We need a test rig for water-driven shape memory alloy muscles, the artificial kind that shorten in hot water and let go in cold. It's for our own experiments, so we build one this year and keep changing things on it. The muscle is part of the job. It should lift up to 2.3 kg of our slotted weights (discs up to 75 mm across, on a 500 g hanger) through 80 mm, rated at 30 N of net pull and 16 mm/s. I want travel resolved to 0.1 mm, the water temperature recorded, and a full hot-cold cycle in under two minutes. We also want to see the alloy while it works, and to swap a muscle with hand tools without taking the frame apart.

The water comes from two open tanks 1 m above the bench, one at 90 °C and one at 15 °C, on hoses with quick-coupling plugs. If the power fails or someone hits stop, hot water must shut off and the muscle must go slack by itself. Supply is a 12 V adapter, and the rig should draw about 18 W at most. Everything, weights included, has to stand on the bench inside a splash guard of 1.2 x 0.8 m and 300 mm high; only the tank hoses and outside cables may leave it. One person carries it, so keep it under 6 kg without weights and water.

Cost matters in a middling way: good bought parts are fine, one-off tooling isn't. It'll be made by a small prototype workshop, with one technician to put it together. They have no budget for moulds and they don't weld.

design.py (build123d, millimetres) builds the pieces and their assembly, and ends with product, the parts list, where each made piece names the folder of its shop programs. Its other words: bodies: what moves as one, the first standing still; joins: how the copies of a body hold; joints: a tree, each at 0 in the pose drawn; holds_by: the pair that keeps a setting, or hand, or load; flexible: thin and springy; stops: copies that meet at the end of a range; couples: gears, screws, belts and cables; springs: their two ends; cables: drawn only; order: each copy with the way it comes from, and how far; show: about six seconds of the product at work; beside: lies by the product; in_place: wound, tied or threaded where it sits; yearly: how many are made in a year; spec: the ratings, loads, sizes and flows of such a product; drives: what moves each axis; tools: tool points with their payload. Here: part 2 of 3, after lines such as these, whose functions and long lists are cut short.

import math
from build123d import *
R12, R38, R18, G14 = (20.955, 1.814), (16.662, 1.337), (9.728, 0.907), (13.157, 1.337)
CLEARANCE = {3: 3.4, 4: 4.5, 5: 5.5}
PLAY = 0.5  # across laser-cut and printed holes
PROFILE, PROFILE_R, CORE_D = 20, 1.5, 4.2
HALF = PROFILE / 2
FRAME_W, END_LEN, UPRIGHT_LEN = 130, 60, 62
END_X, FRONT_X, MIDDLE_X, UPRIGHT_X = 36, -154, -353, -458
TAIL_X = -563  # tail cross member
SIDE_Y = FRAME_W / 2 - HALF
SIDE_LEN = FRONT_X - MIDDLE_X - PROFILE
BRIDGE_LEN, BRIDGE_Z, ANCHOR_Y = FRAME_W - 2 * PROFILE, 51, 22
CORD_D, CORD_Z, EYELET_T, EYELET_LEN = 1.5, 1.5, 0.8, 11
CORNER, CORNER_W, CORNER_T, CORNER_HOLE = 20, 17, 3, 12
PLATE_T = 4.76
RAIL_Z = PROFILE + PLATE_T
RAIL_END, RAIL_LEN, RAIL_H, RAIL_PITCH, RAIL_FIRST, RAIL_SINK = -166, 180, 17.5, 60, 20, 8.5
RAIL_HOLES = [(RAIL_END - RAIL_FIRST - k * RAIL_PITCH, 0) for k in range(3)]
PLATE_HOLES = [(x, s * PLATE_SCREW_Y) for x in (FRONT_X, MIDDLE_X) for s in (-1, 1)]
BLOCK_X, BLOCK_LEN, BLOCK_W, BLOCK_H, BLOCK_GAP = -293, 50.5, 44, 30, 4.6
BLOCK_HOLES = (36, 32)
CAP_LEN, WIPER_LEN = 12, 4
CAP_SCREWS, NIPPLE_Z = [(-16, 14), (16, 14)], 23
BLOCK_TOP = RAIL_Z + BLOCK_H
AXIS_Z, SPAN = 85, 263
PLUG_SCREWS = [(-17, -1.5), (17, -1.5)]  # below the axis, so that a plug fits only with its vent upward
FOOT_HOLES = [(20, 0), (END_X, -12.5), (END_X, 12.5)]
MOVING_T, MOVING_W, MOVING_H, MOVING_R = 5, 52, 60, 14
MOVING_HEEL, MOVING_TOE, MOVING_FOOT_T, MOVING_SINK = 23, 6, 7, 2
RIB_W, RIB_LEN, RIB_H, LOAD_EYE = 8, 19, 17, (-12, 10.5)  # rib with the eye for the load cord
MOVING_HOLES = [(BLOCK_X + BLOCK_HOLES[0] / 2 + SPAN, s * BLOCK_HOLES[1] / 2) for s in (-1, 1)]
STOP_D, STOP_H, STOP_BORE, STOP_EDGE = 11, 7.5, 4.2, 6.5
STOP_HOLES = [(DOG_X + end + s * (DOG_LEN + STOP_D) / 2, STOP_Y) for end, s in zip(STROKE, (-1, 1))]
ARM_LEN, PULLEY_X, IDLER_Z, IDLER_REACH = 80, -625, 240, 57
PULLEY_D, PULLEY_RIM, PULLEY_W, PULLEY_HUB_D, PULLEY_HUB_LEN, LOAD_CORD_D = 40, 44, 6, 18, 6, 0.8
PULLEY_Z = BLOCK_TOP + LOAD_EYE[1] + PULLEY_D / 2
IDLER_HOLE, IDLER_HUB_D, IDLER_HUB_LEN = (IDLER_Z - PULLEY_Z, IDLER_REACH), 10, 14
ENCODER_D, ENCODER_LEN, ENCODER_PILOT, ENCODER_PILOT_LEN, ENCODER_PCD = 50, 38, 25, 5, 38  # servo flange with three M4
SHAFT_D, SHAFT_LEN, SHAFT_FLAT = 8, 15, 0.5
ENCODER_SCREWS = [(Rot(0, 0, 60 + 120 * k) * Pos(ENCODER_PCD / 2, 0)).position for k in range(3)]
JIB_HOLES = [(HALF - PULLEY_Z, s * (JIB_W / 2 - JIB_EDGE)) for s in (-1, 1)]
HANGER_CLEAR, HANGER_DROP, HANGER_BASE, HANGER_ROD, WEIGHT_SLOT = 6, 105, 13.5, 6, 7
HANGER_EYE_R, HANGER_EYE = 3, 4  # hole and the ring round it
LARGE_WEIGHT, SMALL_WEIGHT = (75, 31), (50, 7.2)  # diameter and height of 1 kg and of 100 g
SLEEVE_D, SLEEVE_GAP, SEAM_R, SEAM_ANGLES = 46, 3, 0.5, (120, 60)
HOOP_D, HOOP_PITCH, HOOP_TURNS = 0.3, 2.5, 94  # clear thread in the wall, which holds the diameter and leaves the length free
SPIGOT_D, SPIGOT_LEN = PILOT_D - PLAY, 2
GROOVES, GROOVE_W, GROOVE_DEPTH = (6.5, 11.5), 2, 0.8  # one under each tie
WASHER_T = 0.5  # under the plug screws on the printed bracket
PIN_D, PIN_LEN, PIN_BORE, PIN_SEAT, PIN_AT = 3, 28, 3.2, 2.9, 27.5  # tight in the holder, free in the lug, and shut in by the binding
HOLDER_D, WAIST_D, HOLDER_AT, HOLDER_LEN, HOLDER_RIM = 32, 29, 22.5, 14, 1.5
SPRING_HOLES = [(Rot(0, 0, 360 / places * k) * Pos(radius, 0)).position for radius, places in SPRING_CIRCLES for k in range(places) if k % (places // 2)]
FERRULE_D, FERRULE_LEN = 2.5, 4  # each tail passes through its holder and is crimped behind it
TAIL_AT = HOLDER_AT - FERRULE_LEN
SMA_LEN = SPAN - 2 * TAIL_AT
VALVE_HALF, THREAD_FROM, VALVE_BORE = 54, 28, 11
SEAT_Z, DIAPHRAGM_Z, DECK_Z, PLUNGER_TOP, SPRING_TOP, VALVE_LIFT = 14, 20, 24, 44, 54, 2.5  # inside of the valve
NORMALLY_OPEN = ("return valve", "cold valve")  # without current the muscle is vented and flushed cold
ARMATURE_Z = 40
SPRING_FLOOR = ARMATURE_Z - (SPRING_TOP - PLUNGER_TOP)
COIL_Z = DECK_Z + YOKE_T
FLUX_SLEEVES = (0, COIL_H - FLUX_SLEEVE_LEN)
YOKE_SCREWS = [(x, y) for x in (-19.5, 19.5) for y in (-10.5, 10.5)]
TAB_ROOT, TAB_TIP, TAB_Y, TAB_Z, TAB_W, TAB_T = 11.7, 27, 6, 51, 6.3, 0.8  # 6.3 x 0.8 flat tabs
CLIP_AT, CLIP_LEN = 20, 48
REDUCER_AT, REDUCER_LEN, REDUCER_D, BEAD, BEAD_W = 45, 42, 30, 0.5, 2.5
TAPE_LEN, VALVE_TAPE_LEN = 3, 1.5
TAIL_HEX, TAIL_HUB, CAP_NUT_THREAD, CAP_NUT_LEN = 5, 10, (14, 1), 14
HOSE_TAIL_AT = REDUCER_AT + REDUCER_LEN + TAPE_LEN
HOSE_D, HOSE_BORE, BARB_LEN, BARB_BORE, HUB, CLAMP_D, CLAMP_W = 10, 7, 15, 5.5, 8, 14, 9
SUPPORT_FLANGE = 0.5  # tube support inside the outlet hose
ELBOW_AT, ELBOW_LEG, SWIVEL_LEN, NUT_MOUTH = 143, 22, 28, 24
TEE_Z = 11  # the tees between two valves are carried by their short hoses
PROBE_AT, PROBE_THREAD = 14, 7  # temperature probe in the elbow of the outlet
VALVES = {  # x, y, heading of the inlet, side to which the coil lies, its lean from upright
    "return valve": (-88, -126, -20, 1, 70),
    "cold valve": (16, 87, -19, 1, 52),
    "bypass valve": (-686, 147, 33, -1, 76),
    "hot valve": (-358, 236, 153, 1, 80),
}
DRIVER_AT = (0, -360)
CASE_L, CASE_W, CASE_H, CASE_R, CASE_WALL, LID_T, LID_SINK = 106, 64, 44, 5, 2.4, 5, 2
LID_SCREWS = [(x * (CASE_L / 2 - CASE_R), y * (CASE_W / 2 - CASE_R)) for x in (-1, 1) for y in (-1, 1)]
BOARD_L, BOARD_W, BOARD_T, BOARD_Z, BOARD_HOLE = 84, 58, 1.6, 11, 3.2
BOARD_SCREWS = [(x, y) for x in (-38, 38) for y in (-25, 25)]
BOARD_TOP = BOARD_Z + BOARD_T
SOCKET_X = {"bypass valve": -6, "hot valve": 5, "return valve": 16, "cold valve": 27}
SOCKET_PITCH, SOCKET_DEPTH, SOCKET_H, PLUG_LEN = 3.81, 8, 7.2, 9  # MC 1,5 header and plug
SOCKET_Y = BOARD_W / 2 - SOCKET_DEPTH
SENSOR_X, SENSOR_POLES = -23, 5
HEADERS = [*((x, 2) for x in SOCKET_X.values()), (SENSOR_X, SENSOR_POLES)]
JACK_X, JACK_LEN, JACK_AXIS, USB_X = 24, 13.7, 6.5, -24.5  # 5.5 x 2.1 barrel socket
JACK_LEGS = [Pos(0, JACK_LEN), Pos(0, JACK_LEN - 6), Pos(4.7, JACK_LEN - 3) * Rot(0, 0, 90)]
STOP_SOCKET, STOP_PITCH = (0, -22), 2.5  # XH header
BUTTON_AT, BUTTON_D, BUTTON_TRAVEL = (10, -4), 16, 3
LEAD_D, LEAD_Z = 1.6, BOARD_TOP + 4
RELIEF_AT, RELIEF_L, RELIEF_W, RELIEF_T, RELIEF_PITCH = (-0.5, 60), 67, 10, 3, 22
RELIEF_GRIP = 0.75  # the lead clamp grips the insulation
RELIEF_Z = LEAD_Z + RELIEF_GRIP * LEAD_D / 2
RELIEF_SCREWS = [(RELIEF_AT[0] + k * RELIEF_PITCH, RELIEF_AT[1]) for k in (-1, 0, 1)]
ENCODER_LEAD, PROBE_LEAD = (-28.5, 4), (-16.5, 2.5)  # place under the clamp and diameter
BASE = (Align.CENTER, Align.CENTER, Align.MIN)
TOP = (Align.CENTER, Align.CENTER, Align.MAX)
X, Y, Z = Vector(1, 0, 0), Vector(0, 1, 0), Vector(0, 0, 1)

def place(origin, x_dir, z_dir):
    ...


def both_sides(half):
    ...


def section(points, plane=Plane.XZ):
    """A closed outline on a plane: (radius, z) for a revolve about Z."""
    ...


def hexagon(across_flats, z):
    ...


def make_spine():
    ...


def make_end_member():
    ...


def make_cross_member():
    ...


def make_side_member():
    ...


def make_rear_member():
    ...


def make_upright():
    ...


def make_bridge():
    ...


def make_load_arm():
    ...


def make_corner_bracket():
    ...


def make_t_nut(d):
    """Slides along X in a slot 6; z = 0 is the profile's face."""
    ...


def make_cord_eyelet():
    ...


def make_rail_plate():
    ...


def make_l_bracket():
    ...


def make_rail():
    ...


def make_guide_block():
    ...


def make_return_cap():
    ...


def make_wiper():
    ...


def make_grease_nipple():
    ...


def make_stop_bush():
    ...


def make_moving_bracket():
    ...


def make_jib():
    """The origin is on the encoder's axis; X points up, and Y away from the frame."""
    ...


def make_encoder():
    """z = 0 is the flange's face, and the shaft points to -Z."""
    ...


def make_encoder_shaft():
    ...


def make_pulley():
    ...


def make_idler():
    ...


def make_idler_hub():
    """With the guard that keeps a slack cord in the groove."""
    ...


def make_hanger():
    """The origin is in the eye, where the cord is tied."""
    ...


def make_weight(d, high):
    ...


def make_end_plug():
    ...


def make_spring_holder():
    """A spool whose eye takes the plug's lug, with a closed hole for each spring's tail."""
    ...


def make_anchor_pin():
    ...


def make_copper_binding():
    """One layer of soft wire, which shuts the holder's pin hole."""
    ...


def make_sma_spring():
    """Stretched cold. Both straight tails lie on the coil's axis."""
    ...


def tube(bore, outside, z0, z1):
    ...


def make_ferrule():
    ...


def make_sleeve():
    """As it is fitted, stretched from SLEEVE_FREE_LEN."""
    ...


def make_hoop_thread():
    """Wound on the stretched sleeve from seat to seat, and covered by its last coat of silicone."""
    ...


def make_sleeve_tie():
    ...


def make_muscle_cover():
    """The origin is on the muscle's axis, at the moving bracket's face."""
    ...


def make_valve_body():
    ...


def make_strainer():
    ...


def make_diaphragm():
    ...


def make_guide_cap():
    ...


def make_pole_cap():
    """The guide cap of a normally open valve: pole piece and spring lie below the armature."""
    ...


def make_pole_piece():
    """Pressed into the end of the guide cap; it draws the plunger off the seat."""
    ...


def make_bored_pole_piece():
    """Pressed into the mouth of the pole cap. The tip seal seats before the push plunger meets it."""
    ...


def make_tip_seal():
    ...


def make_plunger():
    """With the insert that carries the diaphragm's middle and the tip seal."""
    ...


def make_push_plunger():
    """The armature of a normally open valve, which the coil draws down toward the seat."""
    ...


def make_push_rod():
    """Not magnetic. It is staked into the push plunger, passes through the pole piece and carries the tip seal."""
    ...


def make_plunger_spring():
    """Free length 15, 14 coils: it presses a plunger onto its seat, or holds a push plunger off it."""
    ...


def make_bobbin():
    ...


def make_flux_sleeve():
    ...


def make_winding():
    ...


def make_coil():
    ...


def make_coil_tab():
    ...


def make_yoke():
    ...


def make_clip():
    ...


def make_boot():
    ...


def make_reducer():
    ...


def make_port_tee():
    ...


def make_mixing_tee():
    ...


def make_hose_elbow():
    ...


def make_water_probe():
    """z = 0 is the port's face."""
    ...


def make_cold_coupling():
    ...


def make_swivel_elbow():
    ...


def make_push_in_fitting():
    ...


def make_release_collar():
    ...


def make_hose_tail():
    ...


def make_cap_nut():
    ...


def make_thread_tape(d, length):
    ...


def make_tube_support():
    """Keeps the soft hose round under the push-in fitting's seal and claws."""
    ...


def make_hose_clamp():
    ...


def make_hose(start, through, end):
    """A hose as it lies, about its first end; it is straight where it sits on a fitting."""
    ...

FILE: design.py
# ---------------------------------------------------------------- Valve driver


def make_driver_case():
    with BuildPart() as part:
        with BuildSketch():
            RectangleRounded(CASE_L, CASE_W, CASE_R)
        extrude(amount=CASE_H)
        with BuildSketch(Plane.XY.offset(CASE_WALL)):
            Rectangle(CASE_L - 2 * CASE_WALL, CASE_W - 2 * CASE_WALL)
            with GridLocations(CASE_L, CASE_W, 2, 2):
                RectangleRounded(18, 18, 3, mode=Mode.SUBTRACT)  # posts for the lid's screws
        extrude(amount=CASE_H, mode=Mode.SUBTRACT)
        with Locations(*BOARD_SCREWS):
            Cylinder(3.5, BOARD_Z, align=BASE)
        with Locations(RELIEF_AT):  # ledge and rest for the lead clamp
            Box(RELIEF_L, RELIEF_AT[1] - CASE_W / 2, CASE_WALL, align=(Align.CENTER, Align.MAX, Align.MIN))
            Box(RELIEF_L, RELIEF_W, RELIEF_Z, align=BASE)
        for x, d in (*((x, LEAD_D) for x in SOCKET_X.values()), ENCODER_LEAD, PROBE_LEAD):
            with Locations((x, RELIEF_AT[1], RELIEF_Z)):
                Box(6, RELIEF_W, RELIEF_GRIP * d, align=TOP, mode=Mode.SUBTRACT)
        with Locations(*[(x, y, z) for holes, z in ((BOARD_SCREWS, BOARD_Z), (LID_SCREWS, CASE_H), (RELIEF_SCREWS, RELIEF_Z)) for x, y in holes]):
            Hole(1.2, 9)
        with BuildSketch(Plane.XZ.offset(-CASE_W / 2)):  # windows for the plugs; the wide one has a gable, so that it prints
            for x, poles in HEADERS:
                half, gable = poles * SOCKET_PITCH / 2 + 0.7, (poles - 2) * SOCKET_PITCH / 2
                with Locations((x, BOARD_TOP - 0.6)):
                    Polygon(*both_sides([(half, 0), (half, 12.4), *([(half - gable, 12.4 + gable)] if gable else [])]), align=None)
        extrude(amount=CASE_WALL, mode=Mode.SUBTRACT)
        with BuildSketch(Plane.XZ.offset(CASE_W / 2)) as windows:
            for x, z, wide, high in ((JACK_X, JACK_AXIS, 12, 12), (USB_X, 4, 14, 16)):
                with Locations((x, BOARD_TOP + z)):
                    Rectangle(wide, high)
            chamfer(windows.vertices(), 3)
        extrude(amount=-CASE_WALL, mode=Mode.SUBTRACT)
    return part.part


def make_driver_lid():
    with BuildPart() as part:
        with BuildSketch():
            RectangleRounded(CASE_L, CASE_W, CASE_R)
        extrude(amount=LID_T)
        chamfer(part.edges().group_by(Axis.Z)[-1], 0.6)
        with Locations((0, 0, LID_T)), Locations(*LID_SCREWS):
            CounterBoreHole(CLEARANCE[3] / 2, 3.1, LID_SINK)
        with Locations(BUTTON_AT):
            Hole((BUTTON_D + PLAY) / 2)  # 16 mm panel hole
    return part.part


def make_lead_clamp():
    with BuildPart() as part:
        with BuildSketch():
            RectangleRounded(RELIEF_L, RELIEF_W, 2)
        extrude(amount=RELIEF_T)
        chamfer(part.edges().group_by(Axis.Z)[0], 0.6)
        with GridLocations(RELIEF_PITCH, 0, len(RELIEF_SCREWS), 1):
            Hole(CLEARANCE[3] / 2)
    return part.part


def make_driver_board():
    with BuildPart() as part:
        Box(BOARD_L, BOARD_W, BOARD_T, align=BASE)
        with Locations(*BOARD_SCREWS):
            Hole(BOARD_HOLE / 2)
        with BuildSketch():
            with Locations((JACK_X, -BOARD_W / 2)), Locations(*JACK_LEGS):
                SlotOverall(3, 1)
            for x, poles in HEADERS:
                with Locations((x, SOCKET_Y)), GridLocations(SOCKET_PITCH, 0, poles, 1):
                    Circle(0.6)
            with Locations(STOP_SOCKET), GridLocations(STOP_PITCH, 0, 2, 1):
                Circle(0.5)
        extrude(amount=BOARD_T, mode=Mode.SUBTRACT)
    return part.part


def keyed_nose(width):
    return section(both_sides([(width / 2 - 1.1, 1), (width / 2, 2.2), (width / 2, 6.2)]), Plane.XZ.offset(-SOCKET_DEPTH))


def make_header(poles):
    """The origin is amid the pins, and the mouth looks along +Y."""
    with BuildPart() as part:
        with Locations((0, SOCKET_DEPTH, 0)):
            Box(poles * SOCKET_PITCH + 1.4, SOCKET_DEPTH + 1.2, SOCKET_H, align=(Align.CENTER, Align.MAX, Align.MIN))
        extrude(keyed_nose(poles * SOCKET_PITCH - 0.22), 6.5, dir=-Y, mode=Mode.SUBTRACT)
        with GridLocations(SOCKET_PITCH, 0, poles, 1):
            Cylinder(0.55, 3.4, align=TOP)
    return part.part


def make_terminal_plug(poles):
    with BuildPart() as part:
        extrude(keyed_nose(poles * SOCKET_PITCH - 0.18), 6.5, dir=-Y)
        with Locations((0, SOCKET_DEPTH, 0)):
            Box(poles * SOCKET_PITCH, PLUG_LEN, 11, align=(Align.CENTER, Align.MIN, Align.MIN))
        with Locations((0, SOCKET_DEPTH + 6, 11)), GridLocations(SOCKET_PITCH, 0, poles, 1):
            Hole(1.3, 2)
    return part.part


def make_supply_socket():
    with BuildPart() as part:
        Box(9, JACK_LEN, 11, align=(Align.CENTER, Align.MIN, Align.MIN))
        with BuildSketch(Plane.XZ):
            with Locations((0, JACK_AXIS)):
                Circle(3.15)
                Circle(1, mode=Mode.SUBTRACT)
        extrude(amount=-9, mode=Mode.SUBTRACT)
        with Locations(*JACK_LEGS):
            Box(2.4, 0.4, 6.8)
    return part.part


def keyed_shell(width):
    return section(both_sides([(width / 2, -2), (width / 2, 1.2), (width / 2 - 0.8, 2)]), Plane.XY.offset(2))


def make_stop_socket():
    with BuildPart() as part:
        Box(7.4, 5.8, 7, align=BASE)
        extrude(keyed_shell(5.6), 5, dir=Z, mode=Mode.SUBTRACT)
        with GridLocations(STOP_PITCH, 0, 2, 1):
            Cylinder(0.45, 3.4, align=TOP)
    return part.part


def make_stop_plug():
    with BuildPart() as part:
        extrude(keyed_shell(5.64), 7.5, dir=Z)
    return part.part


def make_stop_switch():
    """z = 0 is the panel's face."""
    with BuildPart() as part:
        revolve(section([(0, -19), (7.5, -19), (7.5, -10), (BUTTON_D / 2, -10), (BUTTON_D / 2, 0), (10, 0), (10, 5), (5, 5), (5, -9), (0, -9)]), Axis.Z)
        with Locations((0, 0, -19)), GridLocations(8, 0, 2, 1):
            Box(2.8, 0.5, 5, align=TOP)
    return part.part


def make_stop_button():
    rim = 5 + BUTTON_TRAVEL
    with BuildPart() as part:
        revolve(section([(0, -5), (4.95, -5), (4.95, rim), (14, rim), (14, rim + 8), (0, rim + 8)]), Axis.Z)
        fillet(part.edges().filter_by(GeomType.CIRCLE).sort_by(Axis.Z)[-1], 5)
    return part.part


def make_switch_nut():
    with BuildPart() as part:
        extrude(hexagon(19, 0), 3)
        Hole(BUTTON_D / 2)
    return part.part


# ---------------------------------------------------------------- Screws


def shank(d, length):
    return section([(0, -length), (0.38 * d, -length), (d / 2, 0.12 * d - length), (d / 2, 0), (0, 0)])


def make_cap_screw(length, d=5, head=8.5):
    with BuildPart() as part:
        Cylinder(head / 2, d, align=BASE)
        chamfer(part.edges().sort_by(Axis.Z)[-1], 0.4)
        revolve(shank(d, length), Axis.Z)
        extrude(hexagon(d - 1, 0.45 * d), d, mode=Mode.SUBTRACT)
    return part.part


def make_button_screw(d, length):
    crown, rim = (0.38 * d, 0.55 * d), (0.95 * d, 0.08 * d)
    with BuildPart() as part:
        with BuildSketch(Plane.XZ):
            with BuildLine():
                Polyline(crown, (0, crown[1]), (0, 0), (rim[0], 0), rim)
                RadiusArc(crown, rim, d)
            make_face()
        revolve(axis=Axis.Z)
        revolve(shank(d, length), Axis.Z)
        extrude(hexagon({4: 2.5, 5: 3}[d], 0.16 * d), d, mode=Mode.SUBTRACT)
    return part.part


def make_pan_screw(d, length):
    head, high = {2.5: 5, 2.9: 5.5, 3: 5.6, 4: 8}[d], min(0.8 * d, 3.1)
    with BuildPart() as part:
        Cylinder(head / 2, high, align=BASE)
        fillet(part.edges().sort_by(Axis.Z)[-1], high / 2)
        revolve(shank(d, length), Axis.Z)
        for plane in (Plane.XZ, Plane.YZ):  # cross recess
            extrude(section(both_sides([(0.15 * d, 0.3 * high), (0.55 * d, high)]), plane), 0.11 * d, both=True, mode=Mode.SUBTRACT)
    return part.part


def make_set_screw(d, length):
    with BuildPart() as part:
        revolve(shank(d, length), Axis.Z)
        extrude(hexagon(d / 2, 0), -2, mode=Mode.SUBTRACT)
    return part.part


def make_washer():
    return tube(3.2, 7, 0, WASHER_T)


def make_lock_nut():
    with BuildPart() as part:  # under the rail plate and in front of the jib
        extrude(hexagon(8, 0), 4.7)
        with Locations((0, 0, 4.7)):
            Cone(3.75, 3.2, 1.5, align=BASE)
        Hole(2.5)
    return part.part


# ---------------------------------------------------------------- Where things lie

SIDES = ((1, -1), (2, 1))
INNER_Y = SIDE_Y - HALF
# Corner brackets: the corner, then for each leg its direction and the member that it lies on
CORNERS = [row for k, s in SIDES for row in (
    ((FRONT_X + HALF, s * HALF, HALF), X, "Spine-1", s * Y, "Cross member-1"),
    ((END_X - HALF, s * HALF, HALF), -X, "Spine-1", s * Y, "End member-1"),
    ((FRONT_X - HALF, s * INNER_Y, HALF), -s * Y, "Cross member-1", -X, f"Side member-{k}"),
    ((MIDDLE_X + HALF, s * INNER_Y, HALF), X, f"Side member-{k}", -s * Y, "Cross member-2"),
    ((MIDDLE_X - HALF, s * INNER_Y, HALF), -s * Y, "Cross member-2", -X, f"Rear member-{k}"),
    ((TAIL_X + HALF, s * INNER_Y, HALF), X, f"Rear member-{k}", -s * Y, "Cross member-3"),
    ((UPRIGHT_X - HALF, s * SIDE_Y, PROFILE), -X, f"Rear member-{k}", Z, f"Upright-{k}"),
    ((UPRIGHT_X, s * INNER_Y, BRIDGE_Z - HALF), -Z, f"Upright-{k}", -s * Y, "Bridge-1"),
    ((TAIL_X - HALF, s * HALF, HALF), s * Y, "Cross member-3", -X, "Load arm-1"),
)]
JIB = place((PULLEY_X, -HALF, PULLEY_Z), Z, -Y)
ENCODER, PULLEY, IDLER = JIB * Pos(0, 0, PLATE_T), JIB * Pos(0, 0, -HALF), JIB * Pos(*IDLER_HOLE, -HALF)
HANGER = Pos(PULLEY_X - IDLER_REACH - PULLEY_D / 2, 0, HANGER_CLEAR + HANGER_BASE + HANGER_DROP)
LARGE_WEIGHTS = [HANGER * Pos(0, 0, k * LARGE_WEIGHT[1] - HANGER_DROP) * Rot(0, 0, 90 + 180 * k) for k in range(2)]
SMALL_WEIGHTS = [LARGE_WEIGHTS[-1] * Pos(0, 0, LARGE_WEIGHT[1] + k * SMALL_WEIGHT[1]) * Rot(0, 0, 180 + 180 * k) for k in range(3)]
CORNER_NUTS = [(place(Vector(at) + CORNER_HOLE * along, along, out), member) for at, u, on_u, v, on_v in CORNERS for along, out, member in ((u, v, on_u), (v, u, on_v))]
M4_NUTS = [
    (place((*FOOT_HOLES[0], PROFILE), X, Z), "Spine-1"),
    *[(place((*hole, PROFILE), Y, Z), "End member-1") for hole in FOOT_HOLES[1:]],
    *[(place((*hole, PROFILE), Y, Z), f"Cross member-{1 + k // 2}") for k, hole in enumerate(PLATE_HOLES)],
    *[(JIB * Pos(*hole) * Rot(0, 0, 90), "Load arm-1") for hole in JIB_HOLES],
    *[(place((UPRIGHT_X, s * ANCHOR_Y, BRIDGE_Z + HALF), Y, Z), "Bridge-1") for _, s in SIDES],
]

BLOCK = Pos(BLOCK_X, 0, RAIL_Z)
BLOCK_ENDS = [BLOCK * Rot(0, 0, turn) * Pos(BLOCK_LEN / 2, 0, 0) for turn in (0, 180)]
PLUGS = [place((0, 0, AXIS_Z), -Y, -X), place((-SPAN, 0, AXIS_Z), Y, X)]
SPRING_SEATS = [Pos(hole + TAIL_AT * Z) for hole in SPRING_HOLES]
HOOP_AT = (SPAN - HOOP_TURNS * HOOP_PITCH) / 2
TIES = [plug * Pos(0, 0, z) * Rot(0, 0, turn) for plug, turns in zip(PLUGS, ((190, 240), (-10, -60))) for z, turn in zip(GROOVES, turns)]  # each strap seals past the other's head
PUSH_IN = place((SPIGOT_LEN, 0, AXIS_Z), Y, X)
SWIVEL = Pos(-SPAN - SPIGOT_LEN - SWIVEL_LEN, 0, AXIS_Z) * Rot(-45, 0, 0)

VALVE = {name: Pos(x, y, REDUCER_D / 2) * Rot(0, 0, heading) * Rot(-side * lean, 0, 0) for name, (x, y, heading, side, lean) in VALVES.items()}
OPEN_VALVES, SHUT_VALVES = ([at for name, at in VALVE.items() if (name in NORMALLY_OPEN) == is_open] for is_open in (True, False))
INLET, OUTLET = Rot(0, 90, 0), Rot(0, -90, 0)
PORTS = [at * way for at in VALVE.values() for way in (INLET, OUTLET)]
TABS = {name: [at * Pos(0, s * VALVES[name][3] * TAB_Y, TAB_Z) for _, s in SIDES] for name, at in VALVE.items()}  # upper, lower
CLIPS = {name: [tab * Pos(CLIP_AT, 0, 0) for tab in pair] for name, pair in TABS.items()}
CLIP_COLOURS = {"return valve": ("Green", "Black"), "cold valve": ("Red", "Yellow"), "bypass valve": ("Black", "Yellow"), "hot valve": ("Green", "Black")}
SPARE_CLIP = Pos(128, 19, 5.3) * Rot(0, 0, 48) * Rot(90, 0, 0)
BOOTS = [*[(colour, at) for name in VALVES for colour, at in zip(CLIP_COLOURS[name], CLIPS[name])], ("Yellow", SPARE_CLIP)]

RETURN_TEE = Pos(-256, -85, TEE_Z) * Rot(0, 0, 6) * Rot(-38, 0, 0)
HOT_TEE = Pos(-546, 254, TEE_Z) * Rot(0, 0, 47) * Rot(45, 0, 0)
MIXING_TEE = Pos(-180, 152, CLAMP_D / 2) * Rot(0, 0, -21) * Rot(20, 0, 0)  # behind the sleeve
HOSE_ELBOW = VALVE["return valve"] * Pos(ELBOW_AT, 0, 0)
PROBE = HOSE_ELBOW * INLET * Pos(0, 0, PROBE_AT)
COLD_COUPLING = Pos(176, -185, 8) * Rot(0, 0, -80)


def on_tail(valve, way):
    """A hose's end on a fitting: Z points along the hose."""
    return VALVE[valve] * way * Pos(0, 0, HOSE_TAIL_AT + TAIL_HUB + 0.5)


def on_barb(body, way, hub=HUB):
    return body * way * Pos(0, 0, hub + 0.5)


# Water: hot tee - hot valve - mixing tee, and cold coupling - cold valve - mixing tee; on through the arch, the muscle and the return valve to the
# return tee. The bypass valve keeps the hot line flowing during the cold phase. Two open tanks 1 m above the bench, at 90 and 15 C, give 0.1 bar and
# 1.4 litres a minute. The sleeve then holds 0.05 bar, or 0.1 with the return valve shut; its hoop thread carries 0.6 N at that, and breaks at 35.
HOSES = {
    "Outlet hose": (PUSH_IN * Pos(0, 0, 1 + SUPPORT_FLANGE), [(66, 13, 86), (99, 15, 80), (121, -6, 71), (118, -38, 61), (96, -70, 50), (72, -102, 39)], on_barb(HOSE_ELBOW, Rot(0, 0, 0), ELBOW_LEG)),
    "Elbow hose": (on_barb(HOSE_ELBOW, OUTLET), [], on_tail("return valve", INLET)),
    "Return hose": (on_tail("return valve", OUTLET), [], on_barb(RETURN_TEE, INLET)),
    "Bypass hose": (on_tail("bypass valve", OUTLET), [(-808, 25, 12), (-760, -48, 7), (-620, -72, 11), (-490, -72, 21), (-400, -79, 11), (-328, -88, 9)], on_barb(RETURN_TEE, OUTLET)),
    "Bypass feed hose": (on_barb(HOT_TEE, OUTLET), [], on_tail("bypass valve", INLET)),
    "Hot feed hose": (on_barb(HOT_TEE, INLET), [], on_tail("hot valve", INLET)),
    "Hot hose": (on_tail("hot valve", OUTLET), [], on_barb(MIXING_TEE, OUTLET)),
    "Cold hose": (on_tail("cold valve", OUTLET), [], on_barb(MIXING_TEE, INLET)),
    "Cold feed hose": (on_barb(COLD_COUPLING, OUTLET), [(162, -90, 25), (174, -45, 28), (194, 2, 26), (172, 41, 20)], on_tail("cold valve", INLET)),
}
HOSE_ENDS = {
    "Outlet hose": ("Push-in fitting-1", "Hose elbow-1"), "Elbow hose": ("Hose elbow-1", "Hose tail-1"), "Return hose": ("Hose tail-2", "Port tee-1"),
    "Bypass hose": ("Hose tail-6", "Port tee-1"), "Bypass feed hose": ("Port tee-2", "Hose tail-5"), "Hot feed hose": ("Port tee-2", "Hose tail-7"),
    "Hot hose": ("Hose tail-8", "Mixing tee-1"), "Cold hose": ("Hose tail-4", "Mixing tee-1"), "Cold feed hose": ("Cold coupling-1", "Hose tail-3"),
}


def clamp_on(end):
    """A clamp's screw lies under the hose where there is room, else beside it, toward the operator."""
    mouth = Plane(end)
    side = mouth.z_dir.cross(Z).normalized()
    lugs = mouth.z_dir.cross(side) if mouth.origin.Z > CLAMP_D else side if side.Y < 0 else -side
    head = mouth.z_dir.cross(lugs).dot(Z - Y)
    return place(mouth.origin + (1.5 + CLAMP_W / 2) * mouth.z_dir, lugs, head * mouth.z_dir) * Pos(0, 0, -CLAMP_W / 2)


CLAMPS = [(name, clamp_on(end)) for name, (start, _, finish) in HOSES.items() for end, on in zip((start, finish), HOSE_ENDS[name]) if not on.startswith(("Hose tail", "Push-in"))]

DRIVER = Pos(*DRIVER_AT, 0)
SOCKETS = {name: DRIVER * Pos(x, SOCKET_Y, BOARD_TOP) for name, x in SOCKET_X.items()}
SENSOR_HEADER = DRIVER * Pos(SENSOR_X, SOCKET_Y, BOARD_TOP)
STOP_HEADER = DRIVER * Pos(*STOP_SOCKET, BOARD_TOP)
BUTTON = DRIVER * Pos(*BUTTON_AT, CASE_H + LID_T)
CASE_SCREWS = ((BOARD_SCREWS, BOARD_TOP), (LID_SCREWS, CASE_H + LID_T - LID_SINK), (RELIEF_SCREWS, RELIEF_Z + RELIEF_T))


def laid_hose(name):
    return Pos(HOSES[name][0].position) * make_hose(*HOSES[name])


def each(places, piece, offset=Location()):
    return [at * offset * piece for at in places]


if __name__ == "__main__":
    valves, boot = list(VALVE.values()), make_boot()
    assembly = Compound(children=[
        place(((END_X + FRONT_X) / 2, 0, HALF), Y, X) * make_spine(),  # Spine-1
        place((END_X, 0, HALF), X, Y) * make_end_member(),  # End member-1
        *each([place((x, 0, HALF), X, Y) for x in (FRONT_X, MIDDLE_X, TAIL_X)], make_cross_member()),  # Cross member
        *each([place(((FRONT_X + MIDDLE_X) / 2, s * SIDE_Y, HALF), Y, X) for _, s in SIDES], make_side_member()),  # Side member
        *each([place(((MIDDLE_X + TAIL_X) / 2, s * SIDE_Y, HALF), Y, X) for _, s in SIDES], make_rear_member()),  # Rear member
        *each([Pos(UPRIGHT_X, s * SIDE_Y, PROFILE + UPRIGHT_LEN / 2) for _, s in SIDES], make_upright()),  # Upright
        place((UPRIGHT_X, 0, BRIDGE_Z), X, Y) * make_bridge(),  # Bridge-1
        place((TAIL_X - HALF - ARM_LEN / 2, 0, HALF), Y, X) * make_load_arm(),  # Load arm-1
        *each([place(at, u, v) for at, u, _, v, _ in CORNERS], make_corner_bracket()),  # Corner bracket
        *each([at for at, _ in CORNER_NUTS], make_t_nut(5)),  # T-nut M5
        *each([at for at, _ in CORNER_NUTS], make_button_screw(5, 8), Pos(0, 0, CORNER_T)),  # Corner screw
        *each([at for at, _ in M4_NUTS], make_t_nut(4)),  # T-nut M4
        *each([at for at, _ in M4_NUTS[:-2]], make_pan_screw(4, 10), Pos(0, 0, PLATE_T)),  # Plate screw
        *each([at for at, _ in M4_NUTS[-2:]], make_cord_eyelet()),  # Cord eyelet
        *each([at for at, _ in M4_NUTS[-2:]], make_pan_screw(4, 6), Pos(0, 0, EYELET_T)),  # Cord screw
        Pos(0, 0, PROFILE) * make_rail_plate(),  # Rail plate-1
        Pos(0, 0, PROFILE) * make_l_bracket(),  # L-bracket-1
        Pos(RAIL_END, 0, RAIL_Z) * make_rail(),  # Rail-1
        *each([Pos(x, y, RAIL_Z + RAIL_H - RAIL_SINK) for x, y in RAIL_HOLES], make_cap_screw(25)),  # Rail screw
        *each([Pos(x, y, PROFILE) for x, y in RAIL_HOLES], make_lock_nut(), Rot(180, 0, 0)),  # Rail nut
        *each([Pos(x, y, RAIL_Z) for x, y in STOP_HOLES], make_stop_bush()),  # Stop bush
        *each([Pos(x, y, RAIL_Z + STOP_H) for x, y in STOP_HOLES], make_button_screw(4, 12)),  # Stop screw
        BLOCK * make_guide_block(),  # Guide block-1
        *each(BLOCK_ENDS, make_return_cap()),  # Return cap
        *each(BLOCK_ENDS, make_wiper(), Pos(CAP_LEN, 0, 0)),  # Wiper
        *each([end * Pos(CAP_LEN + WIPER_LEN, y, z) for end in BLOCK_ENDS for y, z in CAP_SCREWS], make_pan_screw(3, 20), Rot(0, 90, 0)),  # Wiper screw
        BLOCK_ENDS[1] * Pos(CAP_LEN + WIPER_LEN, 0, NIPPLE_Z) * Rot(0, 90, 0) * make_grease_nipple(),  # Grease nipple-1
        Pos(-SPAN, 0, BLOCK_TOP) * make_moving_bracket(),  # Moving bracket-1
        *each([Pos(x - SPAN, y, BLOCK_TOP + MOVING_FOOT_T - MOVING_SINK) for x, y in MOVING_HOLES], make_cap_screw(10)),  # Block screw
        JIB * make_jib(),  # Jib-1
        ENCODER * make_encoder(),  # Encoder-1
        ENCODER * make_encoder_shaft(),  # Encoder shaft-1
        *each([JIB * Pos(hole) for hole in ENCODER_SCREWS], make_pan_screw(4, 10), Rot(180, 0, 0)),  # Encoder screw
        PULLEY * make_pulley(),  # Pulley-1
        PULLEY * Pos(SHAFT_D / 2 - SHAFT_FLAT + 5, 0, (PULLEY_W + PULLEY_HUB_LEN) / 2) * Rot(0, 90, 0) * make_set_screw(3, 5),  # Pulley screw-1
        IDLER * make_idler(),  # Idler-1
        IDLER * make_idler_hub(),  # Idler hub-1
        IDLER * Pos(0, 0, HALF - IDLER_HUB_LEN) * Rot(180, 0, 0) * make_cap_screw(30),  # Idler screw-1
        IDLER * Pos(0, 0, HALF + PLATE_T) * make_lock_nut(),  # Idler nut-1
        HANGER * make_hanger(),  # Hanger-1
        *each(LARGE_WEIGHTS, make_weight(*LARGE_WEIGHT)),  # Large weight
        *each(SMALL_WEIGHTS, make_weight(*SMALL_WEIGHT)),  # Small weight
        *each(PLUGS, make_end_plug()),  # End plug
        *each([PLUGS[1] * Pos(*hole, -MOVING_T) for hole in PLUG_SCREWS], make_washer(), Rot(180, 0, 0)),  # Plug washer
        *each([plug * Pos(*hole, -grip) for plug, grip in zip(PLUGS, (PLATE_T, MOVING_T + WASHER_T)) for hole in PLUG_SCREWS], make_pan_screw(3, 10), Rot(180, 0, 0)),  # Plug screw
        *each(PLUGS, make_spring_holder(), Pos(0, 0, HOLDER_AT)),  # Spring holder
        *each(PLUGS, make_anchor_pin(), Pos(-PIN_LEN / 2, 0, PIN_AT) * Rot(0, 90, 0)),  # Anchor pin
        *each(PLUGS, make_copper_binding(), Pos(0, 0, HOLDER_AT + HOLDER_LEN / 2)),  # Copper binding
        *each([PLUGS[1] * seat for seat in SPRING_SEATS], make_sma_spring()),  # SMA spring
        *each([PLUGS[1] * seat * Pos(0, 0, z) for z in (SMA_LEN - FERRULE_LEN, 0) for seat in SPRING_SEATS], make_ferrule()),  # Ferrule
        PLUGS[1] * Pos(0, 0, SLEEVE_GAP) * make_sleeve(),  # Sleeve-1
        PLUGS[1] * Pos(0, 0, HOOP_AT) * make_hoop_thread(),  # Hoop thread-1
        *each(TIES, make_sleeve_tie()),  # Sleeve tie
        Pos(-SPAN, 0, AXIS_Z) * make_muscle_cover(),  # Muscle cover-1
        PUSH_IN * make_push_in_fitting(),  # Push-in fitting-1
        PUSH_IN * make_release_collar(),  # Release collar-1
        PUSH_IN * Pos(0, 0, 1) * make_tube_support(),  # Tube support-1
        SWIVEL * make_swivel_elbow(),  # Swivel elbow-1
        *each(valves, make_valve_body()),  # Valve body
        *each(valves, make_strainer(), INLET * Pos(0, 0, VALVE_HALF - 6)),  # Strainer
        *each(valves, make_diaphragm(), Pos(0, 0, DIAPHRAGM_Z)),  # Diaphragm
        *each(OPEN_VALVES, make_pole_cap()),  # Pole cap
        *each(SHUT_VALVES, make_guide_cap()),  # Guide cap
        *each(OPEN_VALVES, make_bored_pole_piece()),  # Bored pole piece
        *each(SHUT_VALVES, make_pole_piece()),  # Pole piece
        *each([*(at * Pos(0, 0, VALVE_LIFT) for at in OPEN_VALVES), *SHUT_VALVES], make_tip_seal(), Pos(0, 0, SEAT_Z - 0.2)),  # Tip seal
        *each(OPEN_VALVES, make_push_plunger()),  # Push plunger
        *each(OPEN_VALVES, make_push_rod()),  # Push rod
        *each(SHUT_VALVES, make_plunger()),  # Plunger
        *each([*(at * Pos(0, 0, SPRING_FLOOR) for at in OPEN_VALVES), *(at * Pos(0, 0, PLUNGER_TOP) for at in SHUT_VALVES)], make_plunger_spring()),  # Plunger spring
        *each(valves, make_bobbin(), Pos(0, 0, COIL_Z)),  # Bobbin
        *each([at * Pos(0, 0, COIL_Z + z) for at in valves for z in FLUX_SLEEVES], make_flux_sleeve()),  # Flux sleeve
        *each(valves, make_winding(), Pos(0, 0, COIL_Z)),  # Winding
        *each(valves, make_coil(), Pos(0, 0, COIL_Z)),  # Coil
        *each([tab for pair in TABS.values() for tab in pair], make_coil_tab(), Pos(TAB_ROOT, 0, 0)),  # Coil tab
        *each(valves, make_yoke(), Pos(0, 0, DECK_Z)),  # Yoke
        *each([at * Pos(x, y, COIL_Z) for at in valves for x, y in YOKE_SCREWS], make_pan_screw(2.5, 8)),  # Yoke screw
        *each(PORTS, make_reducer(), Pos(0, 0, REDUCER_AT) * Rot(0, 0, 90)),  # Reducer
        *each(PORTS, make_thread_tape(R12[0], VALVE_TAPE_LEN), Pos(0, 0, REDUCER_AT - VALVE_TAPE_LEN)),  # Valve tape
        *each(PORTS, make_thread_tape(R38[0], TAPE_LEN), Pos(0, 0, HOSE_TAIL_AT - TAPE_LEN)),  # Thread tape
        *each(PORTS, make_hose_tail(), Pos(0, 0, HOSE_TAIL_AT)),  # Hose tail
        *each(PORTS, make_cap_nut(), Pos(0, 0, HOSE_TAIL_AT + TAIL_HEX + 0.5)),  # Cap nut
        *each([RETURN_TEE, HOT_TEE], make_port_tee()),  # Port tee
        MIXING_TEE * make_mixing_tee(),  # Mixing tee-1
        HOSE_ELBOW * make_hose_elbow(),  # Hose elbow-1
        PROBE * make_water_probe(),  # Water probe-1
        COLD_COUPLING * make_cold_coupling(),  # Cold coupling-1
        laid_hose("Outlet hose"),  # Outlet hose-1
        laid_hose("Elbow hose"),  # Elbow hose-1
        laid_hose("Return hose"),  # Return hose-1
        laid_hose("Bypass hose"),  # Bypass hose-1
        laid_hose("Bypass feed hose"),  # Bypass feed hose-1
        laid_hose("Hot feed hose"),  # Hot feed hose-1
        laid_hose("Hot hose"),  # Hot hose-1
        laid_hose("Cold hose"),  # Cold hose-1
        laid_hose("Cold feed hose"),  # Cold feed hose-1
        *each([at for _, at in CLAMPS], make_hose_clamp()),  # Hose clamp

        *each([at for _, at in BOOTS], make_clip()),  # Crocodile clip
        *each([at for colour, at in BOOTS if colour == "Green"], boot),  # Green boot
        *each([at for colour, at in BOOTS if colour == "Black"], boot),  # Black boot
        *each([at for colour, at in BOOTS if colour == "Red"], boot),  # Red boot
        *each([at for colour, at in BOOTS if colour == "Yellow"], boot),  # Yellow boot
        DRIVER * make_driver_case(),  # Driver case-1
        DRIVER * Pos(0, 0, CASE_H) * make_driver_lid(),  # Driver lid-1
        DRIVER * Pos(0, 0, BOARD_Z) * make_driver_board(),  # Driver board-1
        DRIVER * Pos(*RELIEF_AT, RELIEF_Z) * make_lead_clamp(),  # Lead clamp-1
        *each([DRIVER * Pos(x, y, z) for holes, z in CASE_SCREWS for x, y in holes], make_pan_screw(2.9, 9.5)),  # Case screw
        *each(SOCKETS.values(), make_header(2)),  # Coil socket
        *each(SOCKETS.values(), make_terminal_plug(2)),  # Coil plug
        SENSOR_HEADER * make_header(SENSOR_POLES),  # Sensor socket-1
        SENSOR_HEADER * make_terminal_plug(SENSOR_POLES),  # Sensor plug-1
        DRIVER * Pos(JACK_X, -BOARD_W / 2, BOARD_TOP) * make_supply_socket(),  # Supply socket-1
        STOP_HEADER * make_stop_socket(),  # Stop socket-1
        STOP_HEADER * make_stop_plug(),  # Stop plug-1
        BUTTON * make_stop_switch(),  # Stop switch-1
        BUTTON * make_stop_button(),  # Stop button-1
        BUTTON * Pos(0, 0, -LID_T - 3) * make_switch_nut(),  # Switch nut-1
    ])


# ---------------------------------------------------------------- Product


def copies(piece, *numbers):
    return [f"{piece}-{k}" for k in numbers]


def thread(male, d, pitch, start, end):
    return {"male": male, "d": d, "pitch": pitch, "from": start, "to": end}


def made(folder, material, finish):
    return {"folder": folder, "material": material, "finish": finish}


def bought(name, material, finish, grams, *threads, **more):
    return {"bought": name, "material": material, "finish": finish, "grams": grams, **({"threads": list(threads)} if threads else {}), **more}


def put(names, way, travel):
    return {"put": names, "from": list(way), "travel": travel}


def point(at, x=0, y=0, z=0):
    return list((at * Pos(x, y, z)).position)


GUIDE = "linear guide, profile rail HGR20 x 180 with block HGH20CA ZZ, black"
SOLENOID = "solenoid valve R1/2, direct lift, two normally closed and two normally open, 0 to 100 C, 12 V 4.3 W"
ENCODER_NAME = "incremental rotary encoder 50 mm, 600 pulses, 5 V, 8 mm shaft in ball bearings for 80 N radial"
IDLER_NAME = "cord pulley 40 mm on a ball bearing, with a cord guard and a long hub for M5"
PUSH_IN_NAME = "push-in fitting G1/4 for 10 mm hose, FKM seal and face O-ring, to 120 C"
CLIP_NAME = "insulated crocodile clip 48 mm, 3 A"
STOP_NAME = "emergency stop switch 16 mm, latching, 1 NC, 24 V 3 A"
BRASS, STAINLESS, EXTRUSION = "brass CW617N", "stainless steel 304", "aluminium 6063-T6"
COLOURS = {"Green": "#12806a", "Black": "#161616", "Red": "#c8202f", "Yellow": "#d9ae22"}


VALVE_CORES = [  # cap, pole piece and what moves
    *((f"Pole cap-{k}", f"Bored pole piece-{k}", f"Push plunger-{k}", f"Push rod-{k}") for k in (1, 2)), *((f"Guide cap-{k}", f"Pole piece-{k}", f"Plunger-{k}") for k in (1, 2))]


def valve_parts(k):
    singles = ("Valve body", "Strainer", "Diaphragm", "Tip seal", "Plunger spring", "Bobbin", "Winding", "Coil", "Yoke")
    pairs = [name for piece in ("Flux sleeve", "Coil tab") for name in copies(piece, 2 * k - 1, 2 * k)]
    return [*(f"{piece}-{k}" for piece in singles), *VALVE_CORES[k - 1], *pairs, *copies("Yoke screw", *range(4 * k - 3, 4 * k + 1))]


def valve_stops(k, name):
    cap, pole, plunger, *_ = VALVE_CORES[k - 1]
    seat, back = (VALVE_LIFT, cap) if name in NORMALLY_OPEN else (0, pole)
    return [{"joint": name, "at": seat, "between": [f"Tip seal-{k}", f"Valve body-{k}"]}, {"joint": name, "at": VALVE_LIFT - seat, "between": [plunger, back]}]


def valve_spring(k, name):
    moving, fixed = (ARMATURE_Z, SPRING_FLOOR) if name in NORMALLY_OPEN else (PLUNGER_TOP, SPRING_TOP)
    return {"copy": f"Plunger spring-{k}", "from": [f"{name} plunger", point(VALVE[name], z=moving)], "to": ["frame", point(VALVE[name], z=fixed)]}


def clip_parts(k):
    colour = BOOTS[k - 1][0]
    return [f"Crocodile clip-{k}", f"{colour} boot-{sum(c == colour for c, _ in BOOTS[:k])}"]


def nuts_into(member, way):
    names = [f"T-nut M{d}-{k}" for d, nuts in ((5, CORNER_NUTS), (4, M4_NUTS)) for k, (_, on) in enumerate(nuts, 1) if on == member]
    return put(names, way, SIDE_LEN + PROFILE)


def screw_in(number, axis, leg):
    return {"put": [f"Corner screw-{number}"], "path": [list(CORNER * axis), [abs(30 * c) for c in axis.cross(leg)]]}


def corners_of(member):
    """The brackets and screws that tie this member to those before it."""
    return [step for k, (_, u, _, v, on) in enumerate(CORNERS, 1) if on == member
            for step in (put([f"Corner bracket-{k}"], (u + v).normalized(), 15), screw_in(2 * k - 1, v, u), screw_in(2 * k, u, v))]


def member_steps(member, way, nuts_way):
    return [put([member], way, 30), nuts_into(member, nuts_way), *corners_of(member)]


def valve_steps(k):
    steps = [put(valve_parts(k), Z, 80)]
    for n in (2 * k - 1, 2 * k):
        way = Plane(PORTS[n - 1]).z_dir
        steps += [{"put": [f"Valve tape-{n}"], "in_place": "wound"}, put([f"Reducer-{n}"], way, 15),
                  {"group": f"tail {n}", "steps": [{"put": [f"Hose tail-{n}"]}, {"put": [f"Thread tape-{n}"], "in_place": "wound"}]}, put([f"@tail {n}"], way, 15)]
    return steps


def hose_steps(name):
    nuts = [end.replace("Hose tail", "Cap nut") for end in HOSE_ENDS[name] if end.startswith("Hose tail")]
    clamps = {"put": [*nuts, *(f"Hose clamp-{k}" for k, (on, _) in enumerate(CLAMPS, 1) if on == name)], "along": f"{name}-1"}
    return [{"put": [f"{name}-1"], "in_place": "threaded"}, clamps]  # nuts and clamps go on slack first; the hose is then bent and pushed onto its fittings


def stroke_to(travel):
    """Pulley and idler run free, and the cord turns them."""
    return {"stroke": travel, **dict.fromkeys(("pulley", "idler"), math.degrees(2 * travel / PULLEY_D))}


def on_wheel(wheel, angles, sense):
    """Points of the load cord in a wheel's groove, by their angle from the top."""
    return [["frame", point(at, PULLEY_D / 2), list(sense * Plane(at).y_dir)] for at in (wheel * Rot(0, 0, angle) for angle in angles)]


def sensor_lead(start, through, x, d):
    """From a sensor across the bench and under the lead clamp to the sensor plug, where its cores fan out."""
    under_clamp = [["frame", point(DRIVER, x, y, RELIEF_Z - RELIEF_GRIP * d / 2), list(-Y)] for y in (RELIEF_AT[1] + RELIEF_W, RELIEF_AT[1])]
    return {"d": d, "finish": "black plastic", "through": [["frame", point(start), list(Plane(start).z_dir)], *[["frame", list(p)] for p in through], *under_clamp,
                                                           ["frame", point(DRIVER, x, SOCKET_Y + SOCKET_DEPTH + PLUG_LEN, LEAD_Z), list(-Y)]]}


def lead(valve, pole, through):
    """From a clip on a coil's tab across the bench, under the lead clamp, to its pole of the valve's plug."""
    clip = CLIPS[valve][pole]
    x = SOCKET_X[valve] + (0.5 - pole) * SOCKET_PITCH
    entry = [["frame", point(DRIVER, x, y, LEAD_Z), list(-Y)] for y in (RELIEF_AT[1] + RELIEF_W, RELIEF_AT[1], SOCKET_Y + SOCKET_DEPTH + PLUG_LEN)]
    return {"d": LEAD_D, "finish": f"{COLOURS[CLIP_COLOURS[valve][pole]]} plastic",
            "through": [["frame", point(clip, CLIP_LEN), list(Plane(clip).x_dir)], *[["frame", list(p)] for p in through], *entry]}


# Electrics. One rail: 12 V 3 A from a plug-in adapter at the supply socket, through the fuse and the reverse guard to the controller, and on through the
# stop switch (two 1.2 mm leads to the stop plug) to the four coil sockets. The controller's own regulator gives it 5 V. Each coil takes 0.36 A, 1.44 A in all,
# through two clip leads of 0.5 mm2 from its plug, and has a low-side MOSFET and a flyback diode: bypass valve J2 and Q1, hot valve J3 and Q2,
# return valve J4 and Q3, cold valve J5 and Q4. The stop switch cuts all four coils: hot and bypass valves shut, cold and return valves open, so that the
# muscle is vented at once and flushed slack in some 20 s. The muscle itself takes no current. The 5 V also feed the sensor plug J7: the encoder (50 mA, four
# cores, to D2 and D3; 0.05 mm a count, zeroed on the rear stop) and the water probe (two cores, to A7). The force is that of the weights.
LOAD_POINT = [LOAD_EYE[0] - SPAN, 0, BLOCK_TOP + LOAD_EYE[1]]
CORD_DROP = point(IDLER, y=PULLEY_D / 2)
CORD_LEAN = math.degrees(math.atan2(IDLER_REACH, IDLER_HOLE[0]) - math.asin(PULLEY_D / math.hypot(*IDLER_HOLE)))  # of the run from pulley to idler
CABLES = [
    {"d": LOAD_CORD_D, "finish": "clear", "through": [  # load cord of low-stretch polyester monofilament for 300 N, tied into the carriage's eye and the hanger's
        ["carriage", [-SPAN - RIB_LEN, 0, LOAD_POINT[2]], list(-X)],
        *on_wheel(PULLEY, (180, 135, 90 + CORD_LEAN), -1), *on_wheel(IDLER, (CORD_LEAN - 90, -45, 0, 45, 90), 1),
        ["hanger", point(HANGER, z=HANGER_EYE), list(-Z)]]},
    sensor_lead(ENCODER * Pos(0, 0, ENCODER_LEN + 6), [(-622, -100, 68), (-606, -140, 22), (-550, -186, 2), (-240, -335, 2), (-90, -280, 3), (-50, -266, 9)], *ENCODER_LEAD),
    sensor_lead(PROBE * Pos(0, 0, 12), [(76, -205, 12), (52, -228, 10), (5, -232, 9), (-16, -262, 12)], *PROBE_LEAD),
    {"d": HOSE_D, "finish": "clear", "through": [
        ["carriage", point(SWIVEL, z=NUT_MOUTH), list(Plane(SWIVEL).z_dir)], ["carriage", [-282, 55, 128]], ["carriage", [-250, 86, 138]], ["carriage", [-220, 116, 108]],
        ["frame", point(MIXING_TEE, z=NUT_MOUTH), list(-Plane(MIXING_TEE).z_dir)]]},
    lead("return valve", 0, [(16, -117, 40), (40, -128, 42), (62, -131, 42), (82, -148, 28), (84, -200, 5), (30, -250, 4)]),
    lead("return valve", 1, [(4, -128, 31), (10, -162, 32), (8, -205, 5), (12, -250, 3)]),
    lead("cold valve", 0, [(132, 84, 36), (160, 62, 28), (222, 20, 5), (225, -170, 2), (160, -245, 2), (55, -258, 3)]),
    lead("cold valve", 1, [(134, 90, 32), (164, 70, 24), (228, 24, 5), (231, -170, 2), (162, -251, 2), (58, -264, 3)]),
    lead("bypass valve", 0, [(-586, 132, 28), (-596, 104, 16), (-594, 58, 10), (-592, 0, 24), (-594, -40, 24), (-598, -72, 22), (-582, -126, 5), (-230, -310, 2), (-60, -270, 3)]),
    lead("bypass valve", 1, [(-582, 130, 16), (-592, 100, 8), (-590, 58, 10), (-588, 0, 24), (-590, -40, 24), (-594, -72, 22), (-578, -123, 5), (-230, -305, 2), (-60, -265, 3)]),
    lead("hot valve", 0, [(-458, 210, 24), (-425, 125, 4), (-470, 112, 2), (-524, 120, 2), (-578, 70, 7), (-580, 0, 24), (-582, -40, 24), (-585, -72, 23), (-565, -117, 6), (-226, -293, 2), (-50, -254, 3)]),
    lead("hot valve", 1, [(-462, 208, 12), (-446, 154, 3), (-524, 128, 2), (-582, 72, 7), (-584, 0, 24), (-586, -40, 24), (-590, -72, 23), (-570, -120, 6), (-228, -298, 2), (-50, -259, 3)]),
    *[{"d": 1.2, "finish": "red plastic", "through": [  # stop switch, with slack to lift the lid
        ["frame", point(BUTTON, s * 4, 0.25, -22), list(Y)], *[["frame", point(BUTTON, x, y, z + s)] for x, y, z in ((-14, 16 + 2 * s, -20), (-30, 2, -14), (-20, -16, -12))],
        ["frame", point(STOP_HEADER, s * STOP_PITCH / 2, 0, 9.5), list(-Z)]]} for _, s in SIDES],
    {"d": CORD_D, "finish": "white plastic", "through": [  # slack loop of coated wire rope, to which the load cord is tied off while the muscle is changed
        ["frame", point(M4_NUTS[-1][0], 0, EYELET_LEN, CORD_Z), list(-X)], ["frame", [-502, -22, 59]], ["frame", [-514, -52, 59]], ["frame", [-492, -54, 61]],
        ["frame", point(M4_NUTS[-2][0], 0, EYELET_LEN, CORD_Z), list(X)]]},
]

CARRIAGE_BLOCK = ["Guide block-1", *copies("Return cap", 1, 2), *copies("Wiper", 1, 2), *copies("Wiper screw", 1, 2, 3, 4), "Grease nipple-1"]
SPRINGS = len(SPRING_SEATS)
BUNDLE = range(1, SPRINGS + 1)
WEIGHTS = [*copies("Large weight", 1, 2), *copies("Small weight", 1, 2, 3)]
HELD_PULL = 100  # newtons; with the hot muscle held on the rear stop, springs and sleeve pull 92

product = {
    "name": "SMA actuator test rig",
    "yearly": 1,
    "pieces": {
        "Spine": made("spine", EXTRUSION, "aluminium"),
        "End member": made("end_member", EXTRUSION, "aluminium"),
        "Cross member": made("cross_member", EXTRUSION, "aluminium"),
        "Side member": made("side_member", EXTRUSION, "aluminium"),
        "Rear member": made("rear_member", EXTRUSION, "aluminium"),
        "Upright": made("upright", EXTRUSION, "aluminium"),
        "Bridge": made("bridge", EXTRUSION, "aluminium"),
        "Load arm": made("load_arm", EXTRUSION, "aluminium"),
        "Jib": made("jib", "aluminium 5052-H32", "aluminium"),
        "Rail plate": made("rail_plate", "aluminium 5052-H32", "aluminium"),
        "L-bracket": made("l_bracket", "aluminium 5052-H32", "aluminium"),
        "Stop bush": made("stop_bush", "acetal (POM)", "black plastic"),
        "Moving bracket": made("moving_bracket", "PA12", "white plastic"),
        "End plug": made("end_plug", STAINLESS, "stainless steel"),
        "Spring holder": made("spring_holder", "PA12", "white plastic"),
        "Sleeve": made("sleeve", "silicone", "clear"),
        "Muscle cover": made("muscle_cover", "polycarbonate", "clear"),
        "Driver case": made("driver_case", "PETG", "grey plastic"),
        "Driver lid": made("driver_lid", "PETG", "grey plastic"),
        "Lead clamp": made("lead_clamp", "PETG", "grey plastic"),
        "Driver board": made("driver_board", "FR4", "green"),
        "Corner bracket": bought("die-cast corner bracket 20 x 20 x 17", "aluminium A380", "aluminium", 6),
        "T-nut M5": bought("sliding T-nut M5, slot 6", "mild steel S235", "zinc steel", 2, thread(False, 5, 0.8, [0, 0, -0.6], [0, 0, -5.3])),
        "T-nut M4": bought("sliding T-nut M4, slot 6", "mild steel S235", "zinc steel", 2, thread(False, 4, 0.7, [0, 0, -0.6], [0, 0, -5.3])),
        "Corner screw": {"bought": "ISO7380 M5x8", "finish": "zinc steel"},
        "Plate screw": {"bought": "ISO7045 M4x10"},
        "Cord screw": {"bought": "ISO7045 M4x6"},
        "Cord eyelet": bought("crimp eyelet M4 for 1.5 mm wire rope", STAINLESS, "stainless steel", 0.7),
        "Rail screw": {"bought": "ISO4762 M5x25", "finish": "blackened steel"},
        "Rail nut": {"bought": "ISO7040 M5"},
        "Stop screw": {"bought": "ISO7380 M4x12", "finish": "blackened steel"},
        "Block screw": {"bought": "ISO4762 M5x10", "finish": "blackened steel"},
        "Plug screw": {"bought": "ISO7045 M3x10", "material": STAINLESS},
        "Plug washer": {"bought": "ISO7089 M3", "material": STAINLESS},
        "Case screw": {"bought": "TAPPING 2.9x9.5"},
        "Anchor pin": {"bought": f"ISO2338 {PIN_D}x{PIN_LEN}", "material": STAINLESS, "finish": "stainless steel"},
        "Rail": bought(GUIDE, "bearing steel 100Cr6", "#55575a steel", 390),
        "Guide block": bought(GUIDE, "bearing steel 100Cr6", "blackened steel", 260,
                              *[thread(False, 5, 0.8, [x * BLOCK_HOLES[0] / 2, y * BLOCK_HOLES[1] / 2, BLOCK_H], [x * BLOCK_HOLES[0] / 2, y * BLOCK_HOLES[1] / 2, BLOCK_H - 6.5]) for x in (-1, 1) for y in (-1, 1)],
                              *[thread(False, 3, 0.5, [s * BLOCK_LEN / 2, y, z], [s * (BLOCK_LEN / 2 - 6), y, z]) for _, s in SIDES for y, z in CAP_SCREWS]),
        "Return cap": bought(GUIDE, "acetal (POM)", "black plastic", 12, thread(False, 6, 0.75, [CAP_LEN, 0, NIPPLE_Z], [4, 0, NIPPLE_Z])),
        "Wiper": bought(GUIDE, "PA6", "black plastic", 4),
        "Wiper screw": {"bought": "ISO7045 M3x20"},
        "Grease nipple": bought(GUIDE, BRASS, "chrome", 4, thread(True, 6, 0.75, [0, 0, 0], [0, 0, -10])),
        "Encoder": bought(ENCODER_NAME, "aluminium A380", "black paint", 150, *[thread(False, 4, 0.7, list(hole), list(hole + 7 * Z)) for hole in ENCODER_SCREWS]),
        "Encoder shaft": bought(ENCODER_NAME, STAINLESS, "stainless steel", 15),
        "Encoder screw": {"bought": "ISO7045 M4x10"},
        "Pulley": bought("cord pulley 40 mm, bore 8, with set screw hole M3", "aluminium 6061-T6", "aluminium", 25,
                         thread(False, 3, 0.5, *([r, 0, (PULLEY_W + PULLEY_HUB_LEN) / 2] for r in (PULLEY_HUB_D / 2, SHAFT_D / 2)))),
        "Pulley screw": {"bought": "ISO4026 M3x5"},
        "Idler": bought(IDLER_NAME, "acetal (POM)", "black plastic", 12),
        "Idler hub": bought(IDLER_NAME, "bearing steel 100Cr6", "steel", 9),
        "Idler screw": {"bought": "ISO4762 M5x30", "finish": "blackened steel"},
        "Idler nut": {"bought": "ISO7040 M5"},
        "Hanger": bought("hanger for slotted weights, 500 g", "mild steel S235", "zinc steel", 500),
        "Large weight": bought("slotted weight 1 kg", "mild steel S235", "zinc steel", 1000, prop=True),
        "Small weight": bought("slotted weight 100 g", "mild steel S235", "zinc steel", 100, prop=True),
        "SMA spring": bought("NiTi shape memory tension spring, trained, austenite finish 50 C, wire 0.5, outside 3.5, 140 turns, free length 111 with tails",
                             "nickel-titanium", "#c4c7ca metal", 1.7, flexible=True),
        "Hoop thread": bought("clear polyester monofilament 0.3 mm, 13 m", "PET", "clear", 1.3, flexible=True),
        "Copper binding": bought("soft copper binding wire 0.8 mm, 1.2 m", "copper", "copper", 5, flexible=True),
        "Ferrule": bought("crimp ferrule 2.5 x 4 for 0.5 mm wire", STAINLESS, "stainless steel", 0.2),
        "Sleeve tie": bought("cable tie 3.6 x 200, natural nylon, to 105 C", "PA6", "clear", 0.8, flexible=True),
        "Push-in fitting": bought(PUSH_IN_NAME, BRASS, "chrome", 18, thread(True, *G14, [0, 0, 0], [0, 0, -7.5])),
        "Release collar": bought(PUSH_IN_NAME, "acetal (POM)", "#2f66c8 plastic", 1),
        "Swivel elbow": bought("push-on swivel elbow G1/4 for 10 x 7 hose, with face O-ring", BRASS, "chrome", 38, thread(True, *G14, [SWIVEL_LEN, 0, 0], [SWIVEL_LEN + 7.5, 0, 0])),
        "Valve body": bought(SOLENOID, "PA6-GF30", "white plastic", 34, *[thread(True, *R12, [s * THREAD_FROM, 0, 0], [s * VALVE_HALF, 0, 0]) for _, s in SIDES]),
        "Strainer": bought(SOLENOID, STAINLESS, "stainless steel", 0.5),
        "Diaphragm": bought(SOLENOID, "rubber EPDM", "black rubber", 0.6),
        **{name: bought(SOLENOID, "PA6-GF30", "white plastic", 3) for name in ("Guide cap", "Pole cap")},
        "Tip seal": bought(SOLENOID, "rubber EPDM", "black rubber", 0.2),
        **{name: bought(SOLENOID, "stainless steel 430", "stainless steel", 6) for name in ("Plunger", "Push plunger")},
        **{name: bought(SOLENOID, "stainless steel 430", "stainless steel", 4) for name in ("Pole piece", "Bored pole piece")},
        "Push rod": bought(SOLENOID, STAINLESS, "stainless steel", 2.8),
        "Flux sleeve": bought(SOLENOID, "steel DC01", "zinc steel", 1),
        "Plunger spring": bought(SOLENOID, "stainless spring steel 301", "stainless steel", 0.2),
        "Bobbin": bought(SOLENOID, "PBT-GF30", "white plastic", 3),
        "Winding": bought(SOLENOID, "copper", "copper", 35),
        "Coil": bought(SOLENOID, "PBT-GF30", "black plastic", 7),
        "Coil tab": bought(SOLENOID, "brass C260", "zinc steel", 0.6),
        "Yoke": bought(SOLENOID, "steel DC01", "blackened steel", 28),
        "Yoke screw": bought(SOLENOID, STAINLESS, "stainless steel", 0.5),
        "Reducer": bought("cast reducing socket Rc1/2 x Rc3/8", STAINLESS, "#85847f stainless steel", 75,
                          thread(False, *R12, [0, 0, 0], [0, 0, 15]), thread(False, *R38, [0, 0, REDUCER_LEN], [0, 0, REDUCER_LEN - 13])),
        **{name: bought("PTFE thread tape", "PTFE", "white plastic", 0.2, flexible=True) for name in ("Valve tape", "Thread tape")},
        "Tube support": bought("tube support sleeve 7 x 15", STAINLESS, "stainless steel", 1.3),
        "Hose tail": bought("push-on hose tail R3/8 for 10 x 7 hose", BRASS, "chrome", 26, thread(True, *R38, [0, 0, 0], [0, 0, -12]), thread(True, *CAP_NUT_THREAD, [0, 0, TAIL_HEX], [0, 0, TAIL_HUB])),
        "Cap nut": bought("cap nut M14 x 1 for 10 x 7 hose", BRASS, "chrome", 13, thread(False, *CAP_NUT_THREAD, [0, 0, 0], [0, 0, TAIL_HUB - TAIL_HEX + 1])),
        "Port tee": bought("barbed tee 8 mm with quick coupling socket", BRASS, "chrome", 36),
        "Mixing tee": bought("barbed tee 8 mm with push-on branch", BRASS, "chrome", 36),
        "Hose elbow": bought("barbed elbow 8 mm with Rc1/8 port", BRASS, "chrome", 34, thread(False, *R18, [PROBE_AT, 0, 0], [PROBE_AT - PROBE_THREAD - 1, 0, 0])),
        "Water probe": bought("NTC 10k temperature probe R1/8, with thread sealant, to 125 C", STAINLESS, "stainless steel", 11, thread(True, *R18, [0, 0, 0], [0, 0, -PROBE_THREAD])),
        "Cold coupling": bought("quick coupling socket with 8 mm barb", BRASS, "chrome", 28),
        **{name: {"bought": "silicone hose 10 x 7, cut from the roll", "material": "silicone", "finish": "clear", "flexible": True} for name in HOSES},
        "Hose clamp": bought("mini hose clamp 9 to 11 mm", STAINLESS, "stainless steel", 4),
        "Crocodile clip": bought(CLIP_NAME, "steel DC01", "chrome", 2),
        **{f"{colour} boot": bought(CLIP_NAME, "PVC", f"{code} plastic", 1) for colour, code in COLOURS.items()},
        "Coil socket": bought("header MC 1,5/2-G-3,81, 8 A", "PA6", "green plastic", 1),
        "Coil plug": bought("terminal plug MC 1,5/2-ST-3,81, 8 A", "PA6", "green plastic", 2),
        "Sensor socket": bought("header MC 1,5/5-G-3,81, 8 A", "PA6", "green plastic", 2),
        "Sensor plug": bought("terminal plug MC 1,5/5-ST-3,81, 8 A", "PA6", "green plastic", 4),
